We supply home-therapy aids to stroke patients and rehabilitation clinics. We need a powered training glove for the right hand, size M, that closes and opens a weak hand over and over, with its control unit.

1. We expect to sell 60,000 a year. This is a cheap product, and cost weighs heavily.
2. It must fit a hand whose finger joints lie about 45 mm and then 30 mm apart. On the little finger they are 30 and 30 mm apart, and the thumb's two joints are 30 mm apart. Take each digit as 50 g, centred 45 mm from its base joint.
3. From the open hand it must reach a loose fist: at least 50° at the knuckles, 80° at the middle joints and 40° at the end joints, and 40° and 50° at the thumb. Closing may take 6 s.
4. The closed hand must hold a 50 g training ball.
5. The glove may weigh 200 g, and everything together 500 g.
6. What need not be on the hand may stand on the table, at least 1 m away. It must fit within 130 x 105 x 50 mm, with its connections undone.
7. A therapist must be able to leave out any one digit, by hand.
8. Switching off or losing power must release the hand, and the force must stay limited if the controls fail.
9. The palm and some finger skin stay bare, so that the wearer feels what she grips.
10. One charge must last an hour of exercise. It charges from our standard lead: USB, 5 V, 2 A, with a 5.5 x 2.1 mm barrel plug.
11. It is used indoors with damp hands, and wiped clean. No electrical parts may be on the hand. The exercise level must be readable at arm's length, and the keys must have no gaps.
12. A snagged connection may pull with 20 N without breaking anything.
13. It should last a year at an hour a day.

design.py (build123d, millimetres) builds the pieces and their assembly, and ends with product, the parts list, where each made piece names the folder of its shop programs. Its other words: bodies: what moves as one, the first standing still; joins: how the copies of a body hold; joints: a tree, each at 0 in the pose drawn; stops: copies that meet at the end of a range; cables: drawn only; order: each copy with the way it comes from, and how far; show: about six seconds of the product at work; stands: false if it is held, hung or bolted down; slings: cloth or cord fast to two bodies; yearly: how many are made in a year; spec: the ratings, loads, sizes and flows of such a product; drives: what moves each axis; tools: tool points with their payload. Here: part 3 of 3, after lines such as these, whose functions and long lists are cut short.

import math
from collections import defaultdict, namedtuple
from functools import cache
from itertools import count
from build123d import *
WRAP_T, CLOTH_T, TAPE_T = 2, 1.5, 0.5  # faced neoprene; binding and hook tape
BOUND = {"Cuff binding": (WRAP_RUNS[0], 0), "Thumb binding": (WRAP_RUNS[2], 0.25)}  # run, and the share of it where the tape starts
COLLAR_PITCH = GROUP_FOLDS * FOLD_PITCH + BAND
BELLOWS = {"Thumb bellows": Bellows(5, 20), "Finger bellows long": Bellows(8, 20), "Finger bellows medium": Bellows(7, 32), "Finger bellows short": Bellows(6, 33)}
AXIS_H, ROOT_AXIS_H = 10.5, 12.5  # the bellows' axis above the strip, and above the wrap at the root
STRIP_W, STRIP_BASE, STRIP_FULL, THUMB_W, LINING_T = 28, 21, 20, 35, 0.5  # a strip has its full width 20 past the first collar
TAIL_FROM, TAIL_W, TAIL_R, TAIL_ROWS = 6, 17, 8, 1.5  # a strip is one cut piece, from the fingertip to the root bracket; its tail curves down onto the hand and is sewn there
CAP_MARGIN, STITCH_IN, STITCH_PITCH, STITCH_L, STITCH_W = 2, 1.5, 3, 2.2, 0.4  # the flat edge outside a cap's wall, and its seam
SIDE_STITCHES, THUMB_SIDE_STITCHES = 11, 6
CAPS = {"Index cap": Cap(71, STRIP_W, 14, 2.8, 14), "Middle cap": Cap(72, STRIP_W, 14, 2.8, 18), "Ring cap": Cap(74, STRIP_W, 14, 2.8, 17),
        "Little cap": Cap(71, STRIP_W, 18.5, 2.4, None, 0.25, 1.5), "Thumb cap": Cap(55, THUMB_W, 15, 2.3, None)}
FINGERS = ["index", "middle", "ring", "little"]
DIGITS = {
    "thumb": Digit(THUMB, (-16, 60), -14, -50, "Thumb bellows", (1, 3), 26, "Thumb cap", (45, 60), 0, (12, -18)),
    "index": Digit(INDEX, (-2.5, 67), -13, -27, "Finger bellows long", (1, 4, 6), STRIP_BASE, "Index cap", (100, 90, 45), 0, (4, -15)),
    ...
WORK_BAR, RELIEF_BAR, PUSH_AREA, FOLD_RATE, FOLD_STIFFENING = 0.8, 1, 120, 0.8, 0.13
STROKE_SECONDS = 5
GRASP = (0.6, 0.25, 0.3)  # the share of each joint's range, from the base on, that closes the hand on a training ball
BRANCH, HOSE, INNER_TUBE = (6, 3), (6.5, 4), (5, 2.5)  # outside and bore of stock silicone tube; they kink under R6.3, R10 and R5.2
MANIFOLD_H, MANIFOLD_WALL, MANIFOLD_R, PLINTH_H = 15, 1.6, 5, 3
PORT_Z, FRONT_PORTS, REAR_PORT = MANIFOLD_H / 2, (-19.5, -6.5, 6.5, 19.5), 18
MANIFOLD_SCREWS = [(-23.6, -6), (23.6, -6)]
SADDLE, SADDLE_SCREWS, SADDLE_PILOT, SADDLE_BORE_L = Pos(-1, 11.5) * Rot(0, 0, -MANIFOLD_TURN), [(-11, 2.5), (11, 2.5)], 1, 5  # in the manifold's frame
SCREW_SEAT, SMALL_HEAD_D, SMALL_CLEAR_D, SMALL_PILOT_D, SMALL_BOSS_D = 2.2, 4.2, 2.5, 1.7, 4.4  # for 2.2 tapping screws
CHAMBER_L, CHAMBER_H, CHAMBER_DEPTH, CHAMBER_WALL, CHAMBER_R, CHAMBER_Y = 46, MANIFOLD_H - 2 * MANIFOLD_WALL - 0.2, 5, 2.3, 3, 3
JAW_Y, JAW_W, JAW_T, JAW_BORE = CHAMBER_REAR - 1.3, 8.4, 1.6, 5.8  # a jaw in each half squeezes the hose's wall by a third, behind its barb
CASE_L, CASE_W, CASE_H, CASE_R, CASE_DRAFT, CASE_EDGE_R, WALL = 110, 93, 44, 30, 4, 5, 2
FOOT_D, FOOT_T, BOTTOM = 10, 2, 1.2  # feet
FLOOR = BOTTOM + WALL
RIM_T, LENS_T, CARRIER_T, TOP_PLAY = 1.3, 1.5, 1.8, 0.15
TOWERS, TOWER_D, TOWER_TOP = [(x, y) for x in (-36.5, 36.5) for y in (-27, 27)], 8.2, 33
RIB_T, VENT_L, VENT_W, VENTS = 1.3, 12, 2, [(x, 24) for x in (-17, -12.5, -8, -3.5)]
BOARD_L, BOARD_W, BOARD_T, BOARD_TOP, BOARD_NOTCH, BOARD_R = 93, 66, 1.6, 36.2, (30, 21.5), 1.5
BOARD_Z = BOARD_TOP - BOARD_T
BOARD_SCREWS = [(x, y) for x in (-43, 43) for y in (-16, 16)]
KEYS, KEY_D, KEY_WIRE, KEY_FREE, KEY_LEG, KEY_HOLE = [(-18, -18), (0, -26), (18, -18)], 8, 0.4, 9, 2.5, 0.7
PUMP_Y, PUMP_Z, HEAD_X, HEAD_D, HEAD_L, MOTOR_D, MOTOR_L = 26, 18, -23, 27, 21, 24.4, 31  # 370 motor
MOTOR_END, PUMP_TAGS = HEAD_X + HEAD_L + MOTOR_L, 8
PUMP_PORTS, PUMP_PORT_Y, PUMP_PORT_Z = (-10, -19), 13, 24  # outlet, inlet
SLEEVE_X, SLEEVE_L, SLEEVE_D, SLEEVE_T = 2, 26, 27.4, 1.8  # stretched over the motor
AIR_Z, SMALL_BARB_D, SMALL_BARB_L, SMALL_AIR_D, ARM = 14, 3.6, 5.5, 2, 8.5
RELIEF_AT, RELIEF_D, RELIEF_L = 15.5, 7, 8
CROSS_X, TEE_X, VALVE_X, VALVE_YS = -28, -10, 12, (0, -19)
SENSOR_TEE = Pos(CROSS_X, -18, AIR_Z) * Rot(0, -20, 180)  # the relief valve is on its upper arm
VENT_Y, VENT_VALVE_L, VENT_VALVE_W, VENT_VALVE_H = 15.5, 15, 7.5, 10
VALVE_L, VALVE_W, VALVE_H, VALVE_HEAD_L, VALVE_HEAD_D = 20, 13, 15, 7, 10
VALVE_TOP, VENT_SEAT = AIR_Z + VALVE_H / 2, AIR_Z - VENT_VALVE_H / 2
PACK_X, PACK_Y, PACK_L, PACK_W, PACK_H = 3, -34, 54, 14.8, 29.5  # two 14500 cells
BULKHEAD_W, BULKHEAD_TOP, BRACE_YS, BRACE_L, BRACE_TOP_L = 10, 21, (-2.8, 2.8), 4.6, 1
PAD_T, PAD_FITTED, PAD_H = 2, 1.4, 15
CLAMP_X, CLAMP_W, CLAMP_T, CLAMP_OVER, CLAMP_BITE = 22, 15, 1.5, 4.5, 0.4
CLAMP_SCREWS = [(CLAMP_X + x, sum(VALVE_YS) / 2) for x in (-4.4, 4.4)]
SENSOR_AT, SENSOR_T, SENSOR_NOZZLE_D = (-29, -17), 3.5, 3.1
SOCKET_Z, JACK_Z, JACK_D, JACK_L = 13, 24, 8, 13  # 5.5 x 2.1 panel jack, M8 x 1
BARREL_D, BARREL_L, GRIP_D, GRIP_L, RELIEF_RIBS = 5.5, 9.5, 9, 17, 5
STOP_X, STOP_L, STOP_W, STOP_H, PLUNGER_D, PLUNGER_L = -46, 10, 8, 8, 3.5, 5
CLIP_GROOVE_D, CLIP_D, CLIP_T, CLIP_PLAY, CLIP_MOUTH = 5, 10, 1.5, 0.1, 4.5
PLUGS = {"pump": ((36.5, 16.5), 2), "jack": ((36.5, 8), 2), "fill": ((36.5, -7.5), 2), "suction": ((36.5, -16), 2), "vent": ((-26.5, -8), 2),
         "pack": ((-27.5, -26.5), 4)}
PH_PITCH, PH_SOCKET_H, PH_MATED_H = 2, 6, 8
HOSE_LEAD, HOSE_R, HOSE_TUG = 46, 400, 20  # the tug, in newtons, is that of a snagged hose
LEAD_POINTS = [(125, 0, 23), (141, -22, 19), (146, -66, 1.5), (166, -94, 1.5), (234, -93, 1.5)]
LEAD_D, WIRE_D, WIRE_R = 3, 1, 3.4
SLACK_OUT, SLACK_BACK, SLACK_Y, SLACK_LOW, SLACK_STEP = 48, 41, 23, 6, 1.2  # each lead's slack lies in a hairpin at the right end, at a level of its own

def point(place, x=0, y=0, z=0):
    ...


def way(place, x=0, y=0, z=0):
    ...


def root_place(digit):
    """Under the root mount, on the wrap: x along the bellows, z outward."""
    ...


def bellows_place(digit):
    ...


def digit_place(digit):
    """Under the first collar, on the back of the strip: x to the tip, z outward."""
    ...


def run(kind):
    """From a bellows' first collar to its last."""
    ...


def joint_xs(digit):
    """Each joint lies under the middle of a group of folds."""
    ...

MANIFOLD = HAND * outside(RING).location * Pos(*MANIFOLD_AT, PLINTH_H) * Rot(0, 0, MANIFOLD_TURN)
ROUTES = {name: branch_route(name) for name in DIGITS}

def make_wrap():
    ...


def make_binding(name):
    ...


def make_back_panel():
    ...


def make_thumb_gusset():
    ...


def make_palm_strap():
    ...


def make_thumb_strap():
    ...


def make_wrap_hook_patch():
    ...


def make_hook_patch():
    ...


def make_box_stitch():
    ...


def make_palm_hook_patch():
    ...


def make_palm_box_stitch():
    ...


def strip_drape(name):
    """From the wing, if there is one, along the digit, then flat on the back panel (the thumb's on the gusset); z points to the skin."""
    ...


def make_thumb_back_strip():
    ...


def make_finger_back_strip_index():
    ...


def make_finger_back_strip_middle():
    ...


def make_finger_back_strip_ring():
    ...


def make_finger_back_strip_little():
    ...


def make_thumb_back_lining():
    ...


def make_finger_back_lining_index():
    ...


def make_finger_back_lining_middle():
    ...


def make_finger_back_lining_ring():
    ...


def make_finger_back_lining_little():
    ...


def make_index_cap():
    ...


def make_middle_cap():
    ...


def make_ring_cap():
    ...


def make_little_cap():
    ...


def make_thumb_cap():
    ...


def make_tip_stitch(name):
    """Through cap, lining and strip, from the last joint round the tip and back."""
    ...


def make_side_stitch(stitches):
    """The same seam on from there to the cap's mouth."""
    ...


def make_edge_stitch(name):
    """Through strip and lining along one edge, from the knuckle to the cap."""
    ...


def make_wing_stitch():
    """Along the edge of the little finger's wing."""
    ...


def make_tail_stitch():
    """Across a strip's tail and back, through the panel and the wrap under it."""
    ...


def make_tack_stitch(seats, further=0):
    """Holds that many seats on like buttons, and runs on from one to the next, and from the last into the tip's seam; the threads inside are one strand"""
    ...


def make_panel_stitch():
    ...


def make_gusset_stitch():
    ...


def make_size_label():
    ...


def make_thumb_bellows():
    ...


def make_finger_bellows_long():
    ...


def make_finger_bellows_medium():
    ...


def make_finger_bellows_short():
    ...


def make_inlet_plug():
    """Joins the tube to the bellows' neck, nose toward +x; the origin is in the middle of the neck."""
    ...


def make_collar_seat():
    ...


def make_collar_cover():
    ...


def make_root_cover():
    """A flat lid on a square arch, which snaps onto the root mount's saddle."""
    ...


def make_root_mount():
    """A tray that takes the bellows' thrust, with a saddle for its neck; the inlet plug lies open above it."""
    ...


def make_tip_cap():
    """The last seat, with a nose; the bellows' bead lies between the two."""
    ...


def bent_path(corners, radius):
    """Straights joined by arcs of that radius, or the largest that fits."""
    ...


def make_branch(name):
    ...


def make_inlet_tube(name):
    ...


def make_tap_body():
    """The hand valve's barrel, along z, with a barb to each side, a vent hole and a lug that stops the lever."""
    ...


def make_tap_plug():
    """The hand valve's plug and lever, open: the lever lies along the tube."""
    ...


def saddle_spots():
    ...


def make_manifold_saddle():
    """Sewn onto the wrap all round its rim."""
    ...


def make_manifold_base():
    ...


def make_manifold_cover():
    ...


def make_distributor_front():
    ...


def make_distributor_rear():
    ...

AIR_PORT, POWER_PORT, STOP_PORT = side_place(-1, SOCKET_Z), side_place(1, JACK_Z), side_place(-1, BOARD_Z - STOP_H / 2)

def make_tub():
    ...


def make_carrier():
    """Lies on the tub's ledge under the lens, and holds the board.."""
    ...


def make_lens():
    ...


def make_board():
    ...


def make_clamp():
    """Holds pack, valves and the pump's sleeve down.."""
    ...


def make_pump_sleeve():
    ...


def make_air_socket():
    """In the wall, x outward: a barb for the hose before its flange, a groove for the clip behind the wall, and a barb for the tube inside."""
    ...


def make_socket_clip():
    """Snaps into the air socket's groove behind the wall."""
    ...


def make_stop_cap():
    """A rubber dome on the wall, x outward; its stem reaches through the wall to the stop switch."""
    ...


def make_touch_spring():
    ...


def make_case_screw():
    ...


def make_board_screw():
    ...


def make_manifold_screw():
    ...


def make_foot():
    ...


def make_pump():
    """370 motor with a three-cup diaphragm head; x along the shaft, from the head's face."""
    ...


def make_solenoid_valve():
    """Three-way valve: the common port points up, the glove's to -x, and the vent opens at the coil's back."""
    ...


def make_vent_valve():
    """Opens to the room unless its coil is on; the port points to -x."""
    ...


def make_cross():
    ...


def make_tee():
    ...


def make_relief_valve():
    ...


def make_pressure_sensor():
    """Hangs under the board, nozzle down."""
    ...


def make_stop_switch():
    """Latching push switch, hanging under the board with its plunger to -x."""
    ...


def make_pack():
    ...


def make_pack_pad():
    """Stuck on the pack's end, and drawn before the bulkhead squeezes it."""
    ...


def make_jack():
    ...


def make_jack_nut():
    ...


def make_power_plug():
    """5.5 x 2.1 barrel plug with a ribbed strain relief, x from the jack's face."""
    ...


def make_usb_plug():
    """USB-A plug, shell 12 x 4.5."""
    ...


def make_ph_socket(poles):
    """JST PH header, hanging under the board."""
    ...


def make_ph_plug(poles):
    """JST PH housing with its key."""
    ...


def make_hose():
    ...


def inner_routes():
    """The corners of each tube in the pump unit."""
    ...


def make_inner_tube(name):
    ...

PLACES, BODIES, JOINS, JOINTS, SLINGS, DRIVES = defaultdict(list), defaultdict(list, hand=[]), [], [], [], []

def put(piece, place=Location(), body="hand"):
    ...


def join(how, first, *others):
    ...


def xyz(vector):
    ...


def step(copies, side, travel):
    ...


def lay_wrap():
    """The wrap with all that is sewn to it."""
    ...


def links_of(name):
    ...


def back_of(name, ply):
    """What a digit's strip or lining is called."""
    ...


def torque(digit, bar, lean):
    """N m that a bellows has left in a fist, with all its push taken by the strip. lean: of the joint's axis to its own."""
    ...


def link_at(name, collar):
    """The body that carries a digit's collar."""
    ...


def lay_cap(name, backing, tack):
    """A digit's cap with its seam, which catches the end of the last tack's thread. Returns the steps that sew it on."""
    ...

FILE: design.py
def lay_cloth(name, seats):
    """Strip and lining of one digit. Returns the steps that sew them: the seats go onto the flat strip, the cap closes it, and its tail goes onto the glove."""
    digit, links = DIGITS[name], links_of(name)
    place, root = digit_place(digit), root_place(digit)
    out, under = way(place, z=1), "Thumb gusset-1" if name == "thumb" else "Back panel-1"
    strip, backing = put(back_of(name, "strip"), strip_drape(name).base, links[0]), put(back_of(name, "lining"), place * Pos(0, 0, -CLOTH_T), links[-2])
    edges = [put(f"{name.title()} edge stitch", place * Pos(0, 0, -(CLOTH_T + LINING_T) / 2) * Rot(turn, 0, 0), links[0]) for turn in ((0,) if name == "little" else (0, 180))]
    join("sew", backing, *edges)
    if name == "little":
        edges.append(put("Wing stitch", strip_drape(name).base * Pos(0, 0, CLOTH_T / 2), links[0]))
        SLINGS.append([edges[-1], "hand", links[0]])
    tail, tacks = put("Tail stitch", root * Pos(TAIL_FROM + STITCH_IN, 0, CLOTH_T - WRAP_T / 2)), []
    for first, last in zip((0, *digit.joints), (*digit.joints, len(seats))):
        tack = "Tip tack stitch" if first == len(seats) - 1 else f"Tack stitch x{last - first}"  # a lone last seat lies further from the tip's seam
        tacks.append(put(tack, place * Pos(first * COLLAR_PITCH, 0), link_at(name, first)))
        join("sew", tacks[-1], *seats[first:last])
    join("sew", strip, backing, *edges, *tacks[:2], tacks[-1], tail, under)
    join("sew", backing, *tacks[-3:])
    join("sew", tail, under, "Wrap-1")
    SLINGS.extend([[strip, "hand", links[-1]], [backing, "hand" if name == "thumb" else links[0], links[-1]]])
    sewing = [{"put": [strip]}, step(backing, -out, 5), {"put": edges, "in_place": "threaded"}, step(seats, out, 10), {"put": tacks, "in_place": "threaded"}]
    return [{"group": name, "steps": sewing + lay_cap(name, backing, tacks[-1])}, step(f"@{name}", way(root, z=1), 40), {"put": [tail], "in_place": "threaded"}]


def lay_digit(name):
    """One digit with its collars and joints. Returns the steps that sew it on, and those that fit its bellows."""
    digit, links = DIGITS[name], ["hand", *links_of(name)]
    place, root, collars = digit_place(digit), root_place(digit), range(BELLOWS[digit.bellows].collars)
    seats = [put("Tip cap" if k == collars[-1] else "Collar seat", place * Pos(k * COLLAR_PITCH, 0), link_at(name, k)) for k in collars]
    covers = [put("Collar cover", place * Pos(k * COLLAR_PITCH, 0, AXIS_H), link_at(name, k)) for k in collars]
    mount, root_cover, plug = put("Root mount", root), *(put(piece, root * Pos(0, 0, ROOT_AXIS_H)) for piece in ("Root cover", "Inlet plug"))
    tube = put(digit.bellows, bellows_place(digit), links[2])
    for k, (x, angle) in reversed(list(enumerate(zip(joint_xs(digit), digit.ranges)))):
        axis = way(place if k else place * Rot(digit.skew[0], 0, digit.skew[1]), y=1)
        lean = axis.get_angle(way(place, y=1))
        # The digit bends all along its strip, and most over the wearer's joints
        JOINTS.append({"name": links[k + 1], "type": "hinge", "on": links[k], "moves": links[k + 1], "at": xyz(point(place, x)),
                       "axis": xyz(axis), "range": [0, angle], "flexes": tube})
        # One bellows pushes on all the collars: the joints move together, each until the hand stops it. The speed is that at the rated torque.
        pushed = ({"by": [mount, tube], "with": links[2]}, {"by": [seats[digit.joints[1] - 1], tube]}, {"by": [tube, seats[-1]]})[k]
        DRIVES.append({"joint": links[k + 1], **pushed, "rated": torque(digit, WORK_BAR, lean), "peak": torque(digit, RELIEF_BAR, lean), "speed": angle / STROKE_SECONDS})
    join("sew", mount, "Wrap-1")
    join("press", plug, tube)
    for pair in zip([*covers, root_cover], [*seats, mount]):
        join("snap", *pair)
    up = way(root, z=1)  # the plugged neck is set in its saddle first; bellows and strip then bend as the rest is laid in, collar by collar
    return ([*lay_cloth(name, seats), step(mount, up, 10)],
            [{"group": f"{name} actuator", "steps": [{"put": [tube]}, step(plug, way(root, x=-1), 12)]}, step(f"@{name} actuator", up, 25),
             step(covers, way(place, z=1), 16), step(root_cover, up, 16)])

def lay_manifold():
    out = way(MANIFOLD, z=1)
    saddle, base, cover = put("Manifold saddle", MANIFOLD * SADDLE), put("Manifold base", MANIFOLD), put("Manifold cover", MANIFOLD)
    front, rear = (put(f"Distributor {end}", MANIFOLD * Pos(0, CHAMBER_Y, PORT_Z) * turn) for end, turn in (("front", Rot(-90, 0, 0)), ("rear", Rot(90, 0, 0))))
    screws = [put("Manifold screw", MANIFOLD * Pos(*at, SCREW_SEAT) * Rot(180, 0, 0)) for at in MANIFOLD_SCREWS]
    saddle_screws = [put("Saddle screw", MANIFOLD * Pos(*at, SADDLE_PILOT + MANIFOLD_WALL)) for at in saddle_spots()]
    branches = {name: put(f"{name.title()} branch") for name in DIGITS}
    join("sew", saddle, "Wrap-1")
    join("weld", front, rear)
    join("press", front, *(branches[name] for name in FINGERS))
    join("press", rear, branches["thumb"], put("Hose"))
    inside = [{"put": [rear]}, step(front, way(MANIFOLD, y=1), 5), *(step(branches[name], way(MANIFOLD, y=1), 10) for name in FINGERS),
              step([branches["thumb"], "Hose-1"], way(MANIFOLD, y=-1), 10)]
    return [step(saddle, out, 15), step(base, out, 10), step(saddle_screws, out, 12), {"group": "distributor", "steps": inside}, step("@distributor", out, 15),
            step(cover, out, 15), step(screws, -out, 12)]


def lay_tap(name, number):
    """A digit's hand valve, and the tube from it to the bellows."""
    place = ROUTES[name][1]
    body, plug, tube = put("Hand valve body", place), put("Hand valve plug", place, f"{name} lever"), put(f"{name.title()} inlet tube")
    join("press", body, f"{name.title()} branch-1", tube)
    join("press", tube, f"Inlet plug-{number}")
    JOINTS.append({"name": f"{name} valve", "type": "hinge", "on": "hand", "moves": f"{name} lever", "at": xyz(place.position), "axis": xyz(way(place, z=1)),
                   "range": [0, 90], "holds_by": [plug, body]})
    return [step([body, plug], way(place, z=1), 20), step(tube, way(place, z=1), 15)]


def lay_pump_unit():
    top, left, right = Vector(0, 0, 1), way(AIR_PORT, x=1), way(POWER_PORT, x=1)
    tub, carrier, lens, clamp, board = put("Tub"), put("Carrier"), put("Lens", Pos(0, 0, CASE_H - LENS_T)), put("Clamp"), put("Board", Pos(0, 0, BOARD_Z))
    springs = [put("Touch spring", Pos(*at, BOARD_TOP)) for at in KEYS]
    sensor = put("Pressure sensor", Pos(*SENSOR_AT, BOARD_Z))
    stop_switch, stop_cap = put("Stop switch", Pos(STOP_X, 0, BOARD_Z)), put("Stop cap", STOP_PORT)
    sockets, plugs = ([put(f"PH{poles} {kind}", Pos(*at, BOARD_Z)) for at, poles in PLUGS.values()] for kind in ("socket", "plug"))
    board_screws = [put("Board screw", Pos(*at, BOARD_Z) * Rot(180, 0, 0)) for at in BOARD_SCREWS]
    case_screws = [put("Case screw", Pos(*at, TOWER_TOP - WALL) * Rot(180, 0, 0)) for at in TOWERS]
    clamp_screws = [put("Case screw", Pos(*at, VALVE_TOP + CLAMP_T)) for at in CLAMP_SCREWS]
    feet = [put("Foot", Pos(*at, FOOT_T)) for at in TOWERS]
    pump, sleeve = put("Pump", Pos(HEAD_X, PUMP_Y, PUMP_Z)), put("Pump sleeve", Pos(SLEEVE_X, PUMP_Y, PUMP_Z) * Rot(0, 90, 0))
    fill, suction = (put(name, Pos(VALVE_X, y, AIR_Z)) for name, y in zip(("Fill valve", "Suction valve"), VALVE_YS))
    cross, tee, sensor_tee = put("Cross", Pos(CROSS_X, 0, AIR_Z)), put("Tee", Pos(TEE_X, 0, AIR_Z)), put("Tee", SENSOR_TEE)
    vent = put("Vent valve", Pos(CROSS_X, VENT_Y, AIR_Z) * Rot(0, 0, 90))
    relief, pack = put("Relief valve", SENSOR_TEE * Pos(-RELIEF_AT, 0)), put("Battery pack", Pos(PACK_X, PACK_Y, FLOOR + PACK_H / 2))
    socket, clip = put("Air socket", AIR_PORT * Rot(90, 0, 0)), put("Socket clip", AIR_PORT * Pos(-WALL - CLIP_T, 0) * Rot(0, 90, 0))
    pad = put("Pack pad", Pos(PACK_X + PACK_L / 2, PACK_Y, BULKHEAD_TOP))
    jack, nut = put("Jack", POWER_PORT * Rot(0, 90, 0)), put("Jack nut", POWER_PORT * Pos(-WALL - 4, 0) * Rot(0, 90, 0))
    power_plug, usb = put("Power plug", POWER_PORT * Pos(2, 0)), put("USB plug", Pos(*LEAD_POINTS[-1][:2]))
    ends = {"Socket tube": (socket, cross), "Cross tube": (cross, tee), "Link tube": (cross, sensor_tee), "Vent tube": (cross, vent), "Relief tube": (sensor_tee, relief),
            "Sensor tube": (sensor_tee, sensor), "Fill tube": (tee, fill), "Suction tube": (tee, suction), "Outlet tube": (fill, pump), "Intake tube": (suction, pump)}
    tubes = {name: put(name) for name in ends}
    for name, pair in ends.items():
        join("press", tubes[name], *pair)
    join("solder", board, sensor, stop_switch, *springs, *sockets)
    join("glue", carrier, lens)
    join("glue", tub, vent, stop_cap, *feet)
    join("press", sleeve, pump)
    join("snap", clip, socket)
    join("press", socket, "Hose-1")
    join("glue", pad, pack)
    join("press", power_plug, jack)  # the jack's contact spring holds it
    for pair in zip(sockets, plugs):
        join("press", *pair)
    lid = [{"put": [board]}, step(springs, top, 10), step([sensor, stop_switch, *sockets], -top, 12), step(carrier, top, 15), step(board_screws, -top, 10), step(lens, top, 10), step(plugs, -top, 10)]
    air = [{"put": [cross]}]
    for tube, part, side in (("Socket", None, (-1, 0, 0)), ("Vent", vent, (0, 1, 0)), ("Link", sensor_tee, (0, -1, 0)), ("Sensor", None, way(SENSOR_TEE, x=1)),
                             ("Relief", relief, way(SENSOR_TEE, x=-1)), ("Cross", tee, (1, 0, 0)), ("Suction", None, (0, -1, 0)), ("Fill", [fill, suction], (1, 0, 0))):
        air += [step(copy, side, 10) for copy in (tubes[f"{tube} tube"], part) if copy]
    # The socket goes in after the air line, so its barb enters the tube lengthwise.
    # The long tubes bend as they are pushed on, and leads and sensor are plugged while the lid stands open on the tub's front edge
    steps = [{"put": [tub]}, step(stop_cap, left, 10), step(jack, right, 20), {"put": [nut], "path": [xyz(-right * 12), [0, 0, 35]]},
             {"group": "pump", "steps": [{"put": [pump]}, step(sleeve, (1, 0, 0), 35)]}, step("@pump", top, 45),
             {"group": "pack", "steps": [{"put": [pack]}, step(pad, (1, 0, 0), 5)]}, step("@pack", top, 45),
             {"group": "air line", "steps": air}, step("@air line", top, 45), step(socket, left, 20), step(clip, way(AIR_PORT, z=1), 40),
             step([tubes[name] for name in ("Outlet tube", "Intake tube")], top, 40),
             step(clamp, top, 30), step(clamp_screws, top, 35), {"group": "lid", "steps": lid}, step("@lid", top, 25), step(case_screws, -top, 45), step(feet, -top, 5)]
    return [*steps, step(power_plug, right, 12), step(usb, top, 10)]


ORDER = lay_wrap()
SEWING, FITTING = zip(*map(lay_digit, DIGITS))
ORDER += [one for steps in (*SEWING, *FITTING) for one in steps] + lay_manifold()
for digit_number, digit_name in enumerate(DIGITS, 1):
    ORDER += lay_tap(digit_name, digit_number)
ORDER = [*lay_pump_unit(), {"group": "glove", "steps": ORDER}, step("@glove", way(AIR_PORT, x=1), 20)]


def wire(colour, *corners):
    """A lead that runs from corner to corner, with round bends."""
    edges = bent_path([Vector(corner) for corner in corners], WIRE_R).order_edges()
    spots = [(edges[0], 0), *((edge, 1) for edge in edges if edge.length > WIRE_D or edge is edges[-1])]
    return {"d": WIRE_D, "finish": f"{colour} plastic", "through": [["hand", xyz(edge @ end), xyz(edge % end)] for edge, end in spots]}


def wires():
    """From each plug under the board, through a hairpin of slack, to its part."""
    coil, pair, levels = VALVE_X + VALVE_L, ("red", "black"), count(SLACK_LOW, SLACK_STEP)
    pins = {name: [(x, y + PH_PITCH * (k - (poles - 1) / 2), BOARD_Z - PH_MATED_H) for k in range(poles)] for name, ((x, y), poles) in PLUGS.items()}

    def hairpin(pin, side, y, x):
        """Down to the next level, along the wall toward that side, back to y, and in to x."""
        z = next(levels)
        return [pin, (*pin[:2], z), (SLACK_OUT, pin[1], z), (SLACK_OUT, side * SLACK_Y, z), (SLACK_BACK, side * SLACK_Y, z), (SLACK_BACK, y + side * 2 * WIRE_R, z), (x, y, z)]

    runs = []
    for name, y in zip(("fill", "suction"), VALVE_YS):
        runs += [wire(colour, *hairpin(pin, 1, y + side, coil + 6.5), (coil + 6.5, y + side, AIR_Z + 4), (coil, y + side, AIR_Z + 4))
                 for colour, pin, side in zip(pair, pins[name], (-2, -0.5))]
    for colour, pin, side in zip(pair, pins["jack"], (-1, 1)):
        tag = point(POWER_PORT, -JACK_L, side)
        runs.append(wire(colour, *hairpin(pin, -1, side, coil + 3), (coil + 3, side, tag.Z), tag))
    for colour, pin, tag in zip(pair, pins["pump"], (PUMP_Z - PUMP_TAGS, PUMP_Z + PUMP_TAGS)):
        runs.append(wire(colour, *hairpin(pin, -1, 11, coil + 2), (MOTOR_END + 2.5, PUMP_Y - 7, tag), (MOTOR_END + 2, PUMP_Y, tag)))
    for colour, pin, x in zip(pair, pins["vent"], (CROSS_X - 1, CROSS_X + 1)):
        z, back, lane = pin[2] - 5, VENT_Y + VENT_VALVE_L, x - 6.5
        runs.append(wire(colour, pin, (*pin[:2], z), (lane, 7, z), (lane, 7, SLACK_LOW), (lane, 14, SLACK_LOW), (lane, 14, pin[2]), (x, back - 8, pin[2]),
                         (x, back + 5, pin[2]), (x, back + 5, AIR_Z + 3), (x, back, AIR_Z + 3)))
    end = PACK_X - PACK_L / 2
    for k, (colour, pin) in enumerate(zip((*pair, "white", "blue"), pins["pack"])):  # they hang one inside the other, behind the bulkhead's gussets
        x, y, low, high = end - RIB_T - BRACE_L - 1.2, PACK_Y - 2.5 - SLACK_STEP * k, SLACK_LOW + SLACK_STEP * (3 - k), FLOOR + PACK_H - PACK_W / 2
        runs.append(wire(colour, pin, (*pin[:2], pin[2] - 3), (x, pin[1], pin[2] - 9), (x, pin[1], low), (x, y, low), (x, y, high), (end, y, high)))
    return runs


def lead():
    start = point(POWER_PORT, 2 + GRIP_L + 2 * RELIEF_RIBS)
    spots = [start, *map(Vector, LEAD_POINTS)]
    headings = [way(POWER_PORT, x=1), *((b - a).normalized() for a, b in zip(spots, spots[2:])), Vector(1, 0, 0)]
    headings = [Vector(h.X, h.Y, h.Z * (at.Z > LEAD_D)) for at, h in zip(spots, headings)]
    return {"d": LEAD_D, "finish": "white plastic", "through": [["hand", xyz(at), xyz(h)] for at, h in zip(spots, headings)]}


def copies(piece, shape):
    return [place * shape for place in PLACES[piece]]


if __name__ == "__main__":
    assembly = Compound(children=[
        *copies("Wrap", make_wrap()),  # Wrap
        *copies("Back panel", make_back_panel()),  # Back panel
        *copies("Thumb gusset", make_thumb_gusset()),  # Thumb gusset
        *copies("Palm strap", make_palm_strap()),  # Palm strap
        *copies("Thumb strap", make_thumb_strap()),  # Thumb strap
        *copies("Wrap hook patch", make_wrap_hook_patch()),  # Wrap hook patch
        *copies("Hook patch", make_hook_patch()),  # Hook patch
        *copies("Box stitch", make_box_stitch()),  # Box stitch
        *copies("Palm hook patch", make_palm_hook_patch()),  # Palm hook patch
        *copies("Palm box stitch", make_palm_box_stitch()),  # Palm box stitch
        *copies("Cuff binding", make_binding("Cuff binding")),  # Cuff binding
        *copies("Thumb binding", make_binding("Thumb binding")),  # Thumb binding
        *copies("Thumb back strip", make_thumb_back_strip()),  # Thumb back strip
        *copies("Finger back strip index", make_finger_back_strip_index()),  # Finger back strip index
        *copies("Finger back strip middle", make_finger_back_strip_middle()),  # Finger back strip middle
        *copies("Finger back strip ring", make_finger_back_strip_ring()),  # Finger back strip ring
        *copies("Finger back strip little", make_finger_back_strip_little()),  # Finger back strip little
        *copies("Thumb back lining", make_thumb_back_lining()),  # Thumb back lining
        *copies("Finger back lining index", make_finger_back_lining_index()),  # Finger back lining index
        *copies("Finger back lining middle", make_finger_back_lining_middle()),  # Finger back lining middle
        *copies("Finger back lining ring", make_finger_back_lining_ring()),  # Finger back lining ring
        *copies("Finger back lining little", make_finger_back_lining_little()),  # Finger back lining little
        *copies("Thumb bellows", make_thumb_bellows()),  # Thumb bellows
        *copies("Finger bellows long", make_finger_bellows_long()),  # Finger bellows long
        *copies("Finger bellows medium", make_finger_bellows_medium()),  # Finger bellows medium
        *copies("Finger bellows short", make_finger_bellows_short()),  # Finger bellows short
        *copies("Index cap", make_index_cap()),  # Index cap
        *copies("Middle cap", make_middle_cap()),  # Middle cap
        *copies("Ring cap", make_ring_cap()),  # Ring cap
        *copies("Little cap", make_little_cap()),  # Little cap
        *copies("Thumb cap", make_thumb_cap()),  # Thumb cap
        *copies("Finger tip stitch", make_tip_stitch("index")),  # Finger tip stitch
        *copies("Thumb tip stitch", make_tip_stitch("thumb")),  # Thumb tip stitch
        *copies("Side stitch", make_side_stitch(SIDE_STITCHES)),  # Side stitch
        *copies("Thumb side stitch", make_side_stitch(THUMB_SIDE_STITCHES)),  # Thumb side stitch
        *copies("Thumb edge stitch", make_edge_stitch("thumb")),  # Thumb edge stitch
        *copies("Index edge stitch", make_edge_stitch("index")),  # Index edge stitch
        *copies("Middle edge stitch", make_edge_stitch("middle")),  # Middle edge stitch
        *copies("Ring edge stitch", make_edge_stitch("ring")),  # Ring edge stitch
        *copies("Little edge stitch", make_edge_stitch("little")),  # Little edge stitch
        *copies("Wing stitch", make_wing_stitch()),  # Wing stitch
        *copies("Tack stitch x1", make_tack_stitch(1)),  # Tack stitch x1
        *copies("Tack stitch x2", make_tack_stitch(2)),  # Tack stitch x2
        *copies("Tack stitch x3", make_tack_stitch(3)),  # Tack stitch x3
        *copies("Tip tack stitch", make_tack_stitch(1, COLLAR_PITCH)),  # Tip tack stitch
        *copies("Tail stitch", make_tail_stitch()),  # Tail stitch
        *copies("Panel stitch", make_panel_stitch()),  # Panel stitch
        *copies("Gusset stitch", make_gusset_stitch()),  # Gusset stitch
        *copies("Size label", make_size_label()),  # Size label
        *copies("Root mount", make_root_mount()),  # Root mount
        *copies("Root cover", make_root_cover()),  # Root cover
        *copies("Collar seat", make_collar_seat()),  # Collar seat
        *copies("Collar cover", make_collar_cover()),  # Collar cover
        *copies("Tip cap", make_tip_cap()),  # Tip cap
        *copies("Inlet plug", make_inlet_plug()),  # Inlet plug
        *copies("Hand valve body", make_tap_body()),  # Hand valve body
        *copies("Hand valve plug", make_tap_plug()),  # Hand valve plug
        *copies("Thumb branch", make_branch("thumb")),  # Thumb branch
        *copies("Index branch", make_branch("index")),  # Index branch
        *copies("Middle branch", make_branch("middle")),  # Middle branch
        *copies("Ring branch", make_branch("ring")),  # Ring branch
        *copies("Little branch", make_branch("little")),  # Little branch
        *copies("Thumb inlet tube", make_inlet_tube("thumb")),  # Thumb inlet tube
        *copies("Index inlet tube", make_inlet_tube("index")),  # Index inlet tube
        *copies("Middle inlet tube", make_inlet_tube("middle")),  # Middle inlet tube
        *copies("Ring inlet tube", make_inlet_tube("ring")),  # Ring inlet tube
        *copies("Little inlet tube", make_inlet_tube("little")),  # Little inlet tube
        *copies("Manifold saddle", make_manifold_saddle()),  # Manifold saddle
        *copies("Saddle screw", make_board_screw()),  # Saddle screw
        *copies("Manifold base", make_manifold_base()),  # Manifold base
        *copies("Manifold cover", make_manifold_cover()),  # Manifold cover
        *copies("Manifold screw", make_manifold_screw()),  # Manifold screw
        *copies("Distributor front", make_distributor_front()),  # Distributor front
        *copies("Distributor rear", make_distributor_rear()),  # Distributor rear
        *copies("Hose", make_hose()),  # Hose
        *copies("Tub", make_tub()),  # Tub
        *copies("Carrier", make_carrier()),  # Carrier
        *copies("Lens", make_lens()),  # Lens
        *copies("Foot", make_foot()),  # Foot
        *copies("Case screw", make_case_screw()),  # Case screw
        *copies("Board", make_board()),  # Board
        *copies("Board screw", make_board_screw()),  # Board screw
        *copies("Touch spring", make_touch_spring()),  # Touch spring
        *copies("Pressure sensor", make_pressure_sensor()),  # Pressure sensor
        *copies("Stop switch", make_stop_switch()),  # Stop switch
        *copies("PH2 socket", make_ph_socket(2)),  # PH2 socket
        *copies("PH4 socket", make_ph_socket(4)),  # PH4 socket
        *copies("PH2 plug", make_ph_plug(2)),  # PH2 plug
        *copies("PH4 plug", make_ph_plug(4)),  # PH4 plug
        *copies("Pump", make_pump()),  # Pump
        *copies("Pump sleeve", make_pump_sleeve()),  # Pump sleeve
        *copies("Fill valve", make_solenoid_valve()),  # Fill valve
        *copies("Suction valve", make_solenoid_valve()),  # Suction valve
        *copies("Vent valve", make_vent_valve()),  # Vent valve
        *copies("Cross", make_cross()),  # Cross
        *copies("Tee", make_tee()),  # Tee
        *copies("Relief valve", make_relief_valve()),  # Relief valve
        *copies("Socket tube", make_inner_tube("Socket tube")),  # Socket tube
        *copies("Cross tube", make_inner_tube("Cross tube")),  # Cross tube
        *copies("Link tube", make_inner_tube("Link tube")),  # Link tube
        *copies("Vent tube", make_inner_tube("Vent tube")),  # Vent tube
        *copies("Relief tube", make_inner_tube("Relief tube")),  # Relief tube
        *copies("Sensor tube", make_inner_tube("Sensor tube")),  # Sensor tube
        *copies("Fill tube", make_inner_tube("Fill tube")),  # Fill tube
        *copies("Suction tube", make_inner_tube("Suction tube")),  # Suction tube
        *copies("Outlet tube", make_inner_tube("Outlet tube")),  # Outlet tube
        *copies("Intake tube", make_inner_tube("Intake tube")),  # Intake tube
        *copies("Battery pack", make_pack()),  # Battery pack
        *copies("Pack pad", make_pack_pad()),  # Pack pad
        *copies("Clamp", make_clamp()),  # Clamp
        *copies("Air socket", make_air_socket()),  # Air socket
        *copies("Socket clip", make_socket_clip()),  # Socket clip
        *copies("Stop cap", make_stop_cap()),  # Stop cap
        *copies("Jack", make_jack()),  # Jack
        *copies("Jack nut", make_jack_nut()),  # Jack nut
        *copies("Power plug", make_power_plug()),  # Power plug
        *copies("USB plug", make_usb_plug()),  # USB plug
    ])

ORANGE, BLACK_CLOTH, BLACK = "#f9a03c fabric", "#1c1c1c fabric", "#202022 plastic"


def made(material, finish, *names, **more):
    return {name: {"folder": name.lower().replace(" ", "_"), "material": material, "finish": finish, **more} for name in names}


def bought(name, material, finish, **more):
    return {"bought": name, "material": material, "finish": finish, **more}


def silicone(size, finish, *names):
    return {name: bought(f"silicone tube {size[0]} x {size[1]}", "silicone", finish, tube=size[0]) for name in names}


def air_flow(name):
    """From the pump's outlet to the tip of that digit's bellows."""
    digit = DIGITS[name]
    return {"of": "air", "bar": WORK_BAR, "in": [PUMP_PORTS[0], PUMP_PORT_Y - 2, PUMP_PORT_Z], "out": xyz(point(digit_place(digit), run(digit.bellows) - 4, 0, AXIS_H)),
            "open": {f"{name} valve": 0}, "shut": {f"{name} valve": 90}, "bore": 1.2}


def stroke(start, end, shut=None):
    """All digits but one that is shut off go from one share of the grasp to another."""
    angles = {joint: math.floor(end * share * angle) for name, digit in DIGITS.items() if name != shut for joint, angle, share in zip(links_of(name), digit.ranges, GRASP)}
    return {"move": angles, "seconds": abs(end - start) * GRASP[0] * STROKE_SECONDS}


def levers(angle, *names):
    return {"move": {f"{name} valve": angle for name in names}, "seconds": 0.25}


product = {
    "name": "Pneumatic hand rehabilitation glove with pump unit",
    "yearly": 60000,
    "stands": False,  # the pump unit stands on its feet, but the wearer holds the glove up
    "pieces": {
        # The cloth is neoprene foam, faced with loop pile or jersey; the linings are polyester warp knit
        **made("fabric", BLACK_CLOTH, "Wrap", *(back_of(name, "lining") for name in DIGITS)),
        **made("fabric", ORANGE, "Back panel", "Thumb gusset", "Palm strap", "Thumb strap", *CAPS, *(back_of(name, "strip") for name in DIGITS)),
        **made("LDPE", BLACK, *BELLOWS, flexible=True),
        **made("PP", BLACK, "Collar seat", "Collar cover", "Root mount", "Root cover", "Tip cap", "Inlet plug", "Manifold saddle"),
        **made("ABS", "#2c2c30 plastic", "Manifold base", "Manifold cover", "Distributor front", "Distributor rear"),
        **made("ABS", "#fb9432 plastic", "Tub"),
        **made("ABS", BLACK, "Carrier", "Clamp"),
        **made("PC", "#3a3842 plastic", "Lens"),
        **made("acetal (POM)", "white plastic", "Air socket", "Socket clip"),
        **made("rubber EPDM", "black rubber", "Pump sleeve"),
        **made("rubber EPDM", "#d03028 rubber", "Stop cap"),
        **made("FR4", "green", "Board"),
        "Touch spring": bought(f"touch key spring {KEY_D} x {KEY_FREE} with solder leg, nickel-plated", "spring steel", "nickel", grams=0.2),
        "Pack pad": bought(f"self-adhesive EVA foam tape {BULKHEAD_W} x {PAD_T}", "foam", "black rubber"),
        "Size label": bought("woven size label", "fabric", "white fabric"),
        **{name: bought("elastic binding tape", "fabric", "#262626 fabric") for name in BOUND},
        **{name: bought("nylon hook tape", "fabric", BLACK_CLOTH) for name in ("Hook patch", "Palm hook patch", "Wrap hook patch")},
        **{name: bought("polyester sewing thread", "fabric", "#c9741e fabric") for name in PLACES if "stitch" in name},
        **silicone(BRANCH, "black rubber", *(f"{name.title()} {kind}" for name in DIGITS for kind in ("branch", "inlet tube"))),
        **silicone(HOSE, "#2a2a2c rubber", "Hose"),
        **silicone(INNER_TUBE, "white rubber", *inner_routes()),
        "Hand valve body": bought("three-way plug valve with 4 mm barbs, vents its outlet when shut", "acetal (POM)", "white plastic"),
        "Hand valve plug": bought("three-way plug valve with 4 mm barbs, vents its outlet when shut", "HDPE", "white plastic"),
        "Pump": bought("370 diaphragm air and vacuum pump 7.4 V 3 W, 2.5 L/min", "steel", "zinc steel", grams=62),
        "Fill valve": bought("3/2 solenoid air valve, normally closed, 7.4 V 1.2 W", "steel", "zinc steel", grams=16),
        "Suction valve": bought("3/2 solenoid air valve, normally open, 7.4 V 1.2 W", "steel", "zinc steel", grams=16),
        "Vent valve": bought("2/2 solenoid air release valve, normally open, 7.4 V 0.5 W", "steel", "zinc steel", grams=5),
        "Cross": bought("barbed cross for 2.5 mm bore", "PP", "white plastic"),
        "Tee": bought("barbed tee for 2.5 mm bore", "PP", "white plastic"),
        "Relief valve": bought("air relief valve 100 kPa", "acetal (POM)", "white plastic"),
        "Pressure sensor": bought("XGZP6859D pressure sensor, -100 to 100 kPa", "PPS-GF40", "black plastic", grams=0.4),
        "Stop switch": bought("two-pole latching push switch, plunger along the board, 0.5 A", "PA6", "black plastic", grams=1),
        "Battery pack": bought("lithium-ion pack 2 x 14500, 7.4 V 900 mAh, with protection circuit, thermistor and middle tap", "steel", "blue plastic", grams=44),
        **{f"PH{n} socket": bought(f"JST B{n}B-PH-K header", "PA6", "white plastic") for n in (2, 4)},
        **{f"PH{n} plug": bought(f"JST PHR-{n} plug", "PA6", "white plastic") for n in (2, 4)},
        "Power plug": bought("5.5 x 2.1 barrel plug of a USB lead, 5 V 2 A", "PVC", "white plastic"),
        "USB plug": bought("USB-A plug of a USB lead, 5 V 2 A", "PVC", "white plastic"),
        "Jack": {"bought": "JACK 5.5x2.1"}, "Jack nut": {"bought": "ISO4035 M8x1"},
        "Foot": {"bought": "FOOT 10x2"},
        "Case screw": {"bought": "TAPPING 2.6x8"}, "Board screw": {"bought": "TAPPING 2.2x6"}, "Manifold screw": {"bought": "TAPPING 2.2x8"},
        "Saddle screw": {"bought": "TAPPING 2.2x6"},
    },
    "bodies": dict(BODIES),
    "joins": JOINS,
    "joints": JOINTS,
    "stops": [{"joint": f"{name} valve", "at": at, "between": [f"Hand valve plug-{k}", f"Hand valve body-{k}"]} for k, name in enumerate(DIGITS, 1) for at in (0, 90)],
    "slings": SLINGS,
    "drives": DRIVES,
    "tools": [{"on": "Middle cap-1", "at": xyz(point(digit_place(DIGITS["middle"]), run(DIGITS["middle"].bellows), 0, -8)), "payload_kg": 0.05}],  # a training ball
    # Rails: 5 V 2 A from the USB lead through the jack and plug J1 to the charger, which draws 1 A at most; 7.4 V 0.8 A from the pack through plug BT1 and the fuse;
    # 5 V 60 mA for the logic from a low-drop regulator on the board, which idles on 2 uA.
    # Pump, 7.4 V 0.4 A: MOSFET Q1, plug J3. Fill and suction valves, 0.16 A each: Q2 and Q3, plugs J4 and J5. Vent valve, 0.07 A: Q4, plug J9. Each has a freewheel diode.
    # The pressure sensor (I2C), three touch keys and ten lamps are on the board.
    # Stop: the power key toggles a touch chip of its own, U5, which switches the rail of pump and valves through Q5 and Q6, whatever the controller and Q1 to Q4 do.
    # The controller reads that line only through 100k, against a 10k pull-down: it can lift Q6's gate to 0.45 V at most.
    # The stop switch S1 lies behind Q5: one pole breaks the pump's 0.4 A, the other the valves' 0.39 A. The controller reads the rail behind it, and after a stop waits for a key.
    # The vent valve then falls open and frees the hand from pressure or vacuum. The pump itself can draw no more than 0.55 bar of vacuum.
    # In use the vent valve is held shut. Closing: pump, fill and suction coils on. Opening: only the pump on. Holding: only the suction coil on.
    "cables": [lead(), *wires()],
    "order": ORDER,
    "show": [levers(90, "index"), stroke(0, 0.4, shut="index"), levers(0, "index"), stroke(0, 1), levers(90, *DIGITS), stroke(1, 0), levers(0, *DIGITS)],  # shut valves vent, and the hand opens
    "spec": {"grams": 440, "volts": 7.4, "watts": 6, "run_hours": 1, "flows": [air_flow(name) for name in DIGITS],
             "loads": [*({"in": copy, "bar": RELIEF_BAR} for copy in ("Finger bellows long-1", "Distributor front-1")),
                       {"on": "Air socket-1", "newtons": HOSE_TUG, "way": xyz(way(AIR_PORT, x=1))},
                       {"on": "Manifold base-1", "newtons": HOSE_TUG, "way": xyz(way(MANIFOLD, y=-1)), "at": xyz(point(MANIFOLD, REAR_PORT, JAW_Y, PORT_Z - JAW_BORE / 2))}]},
}
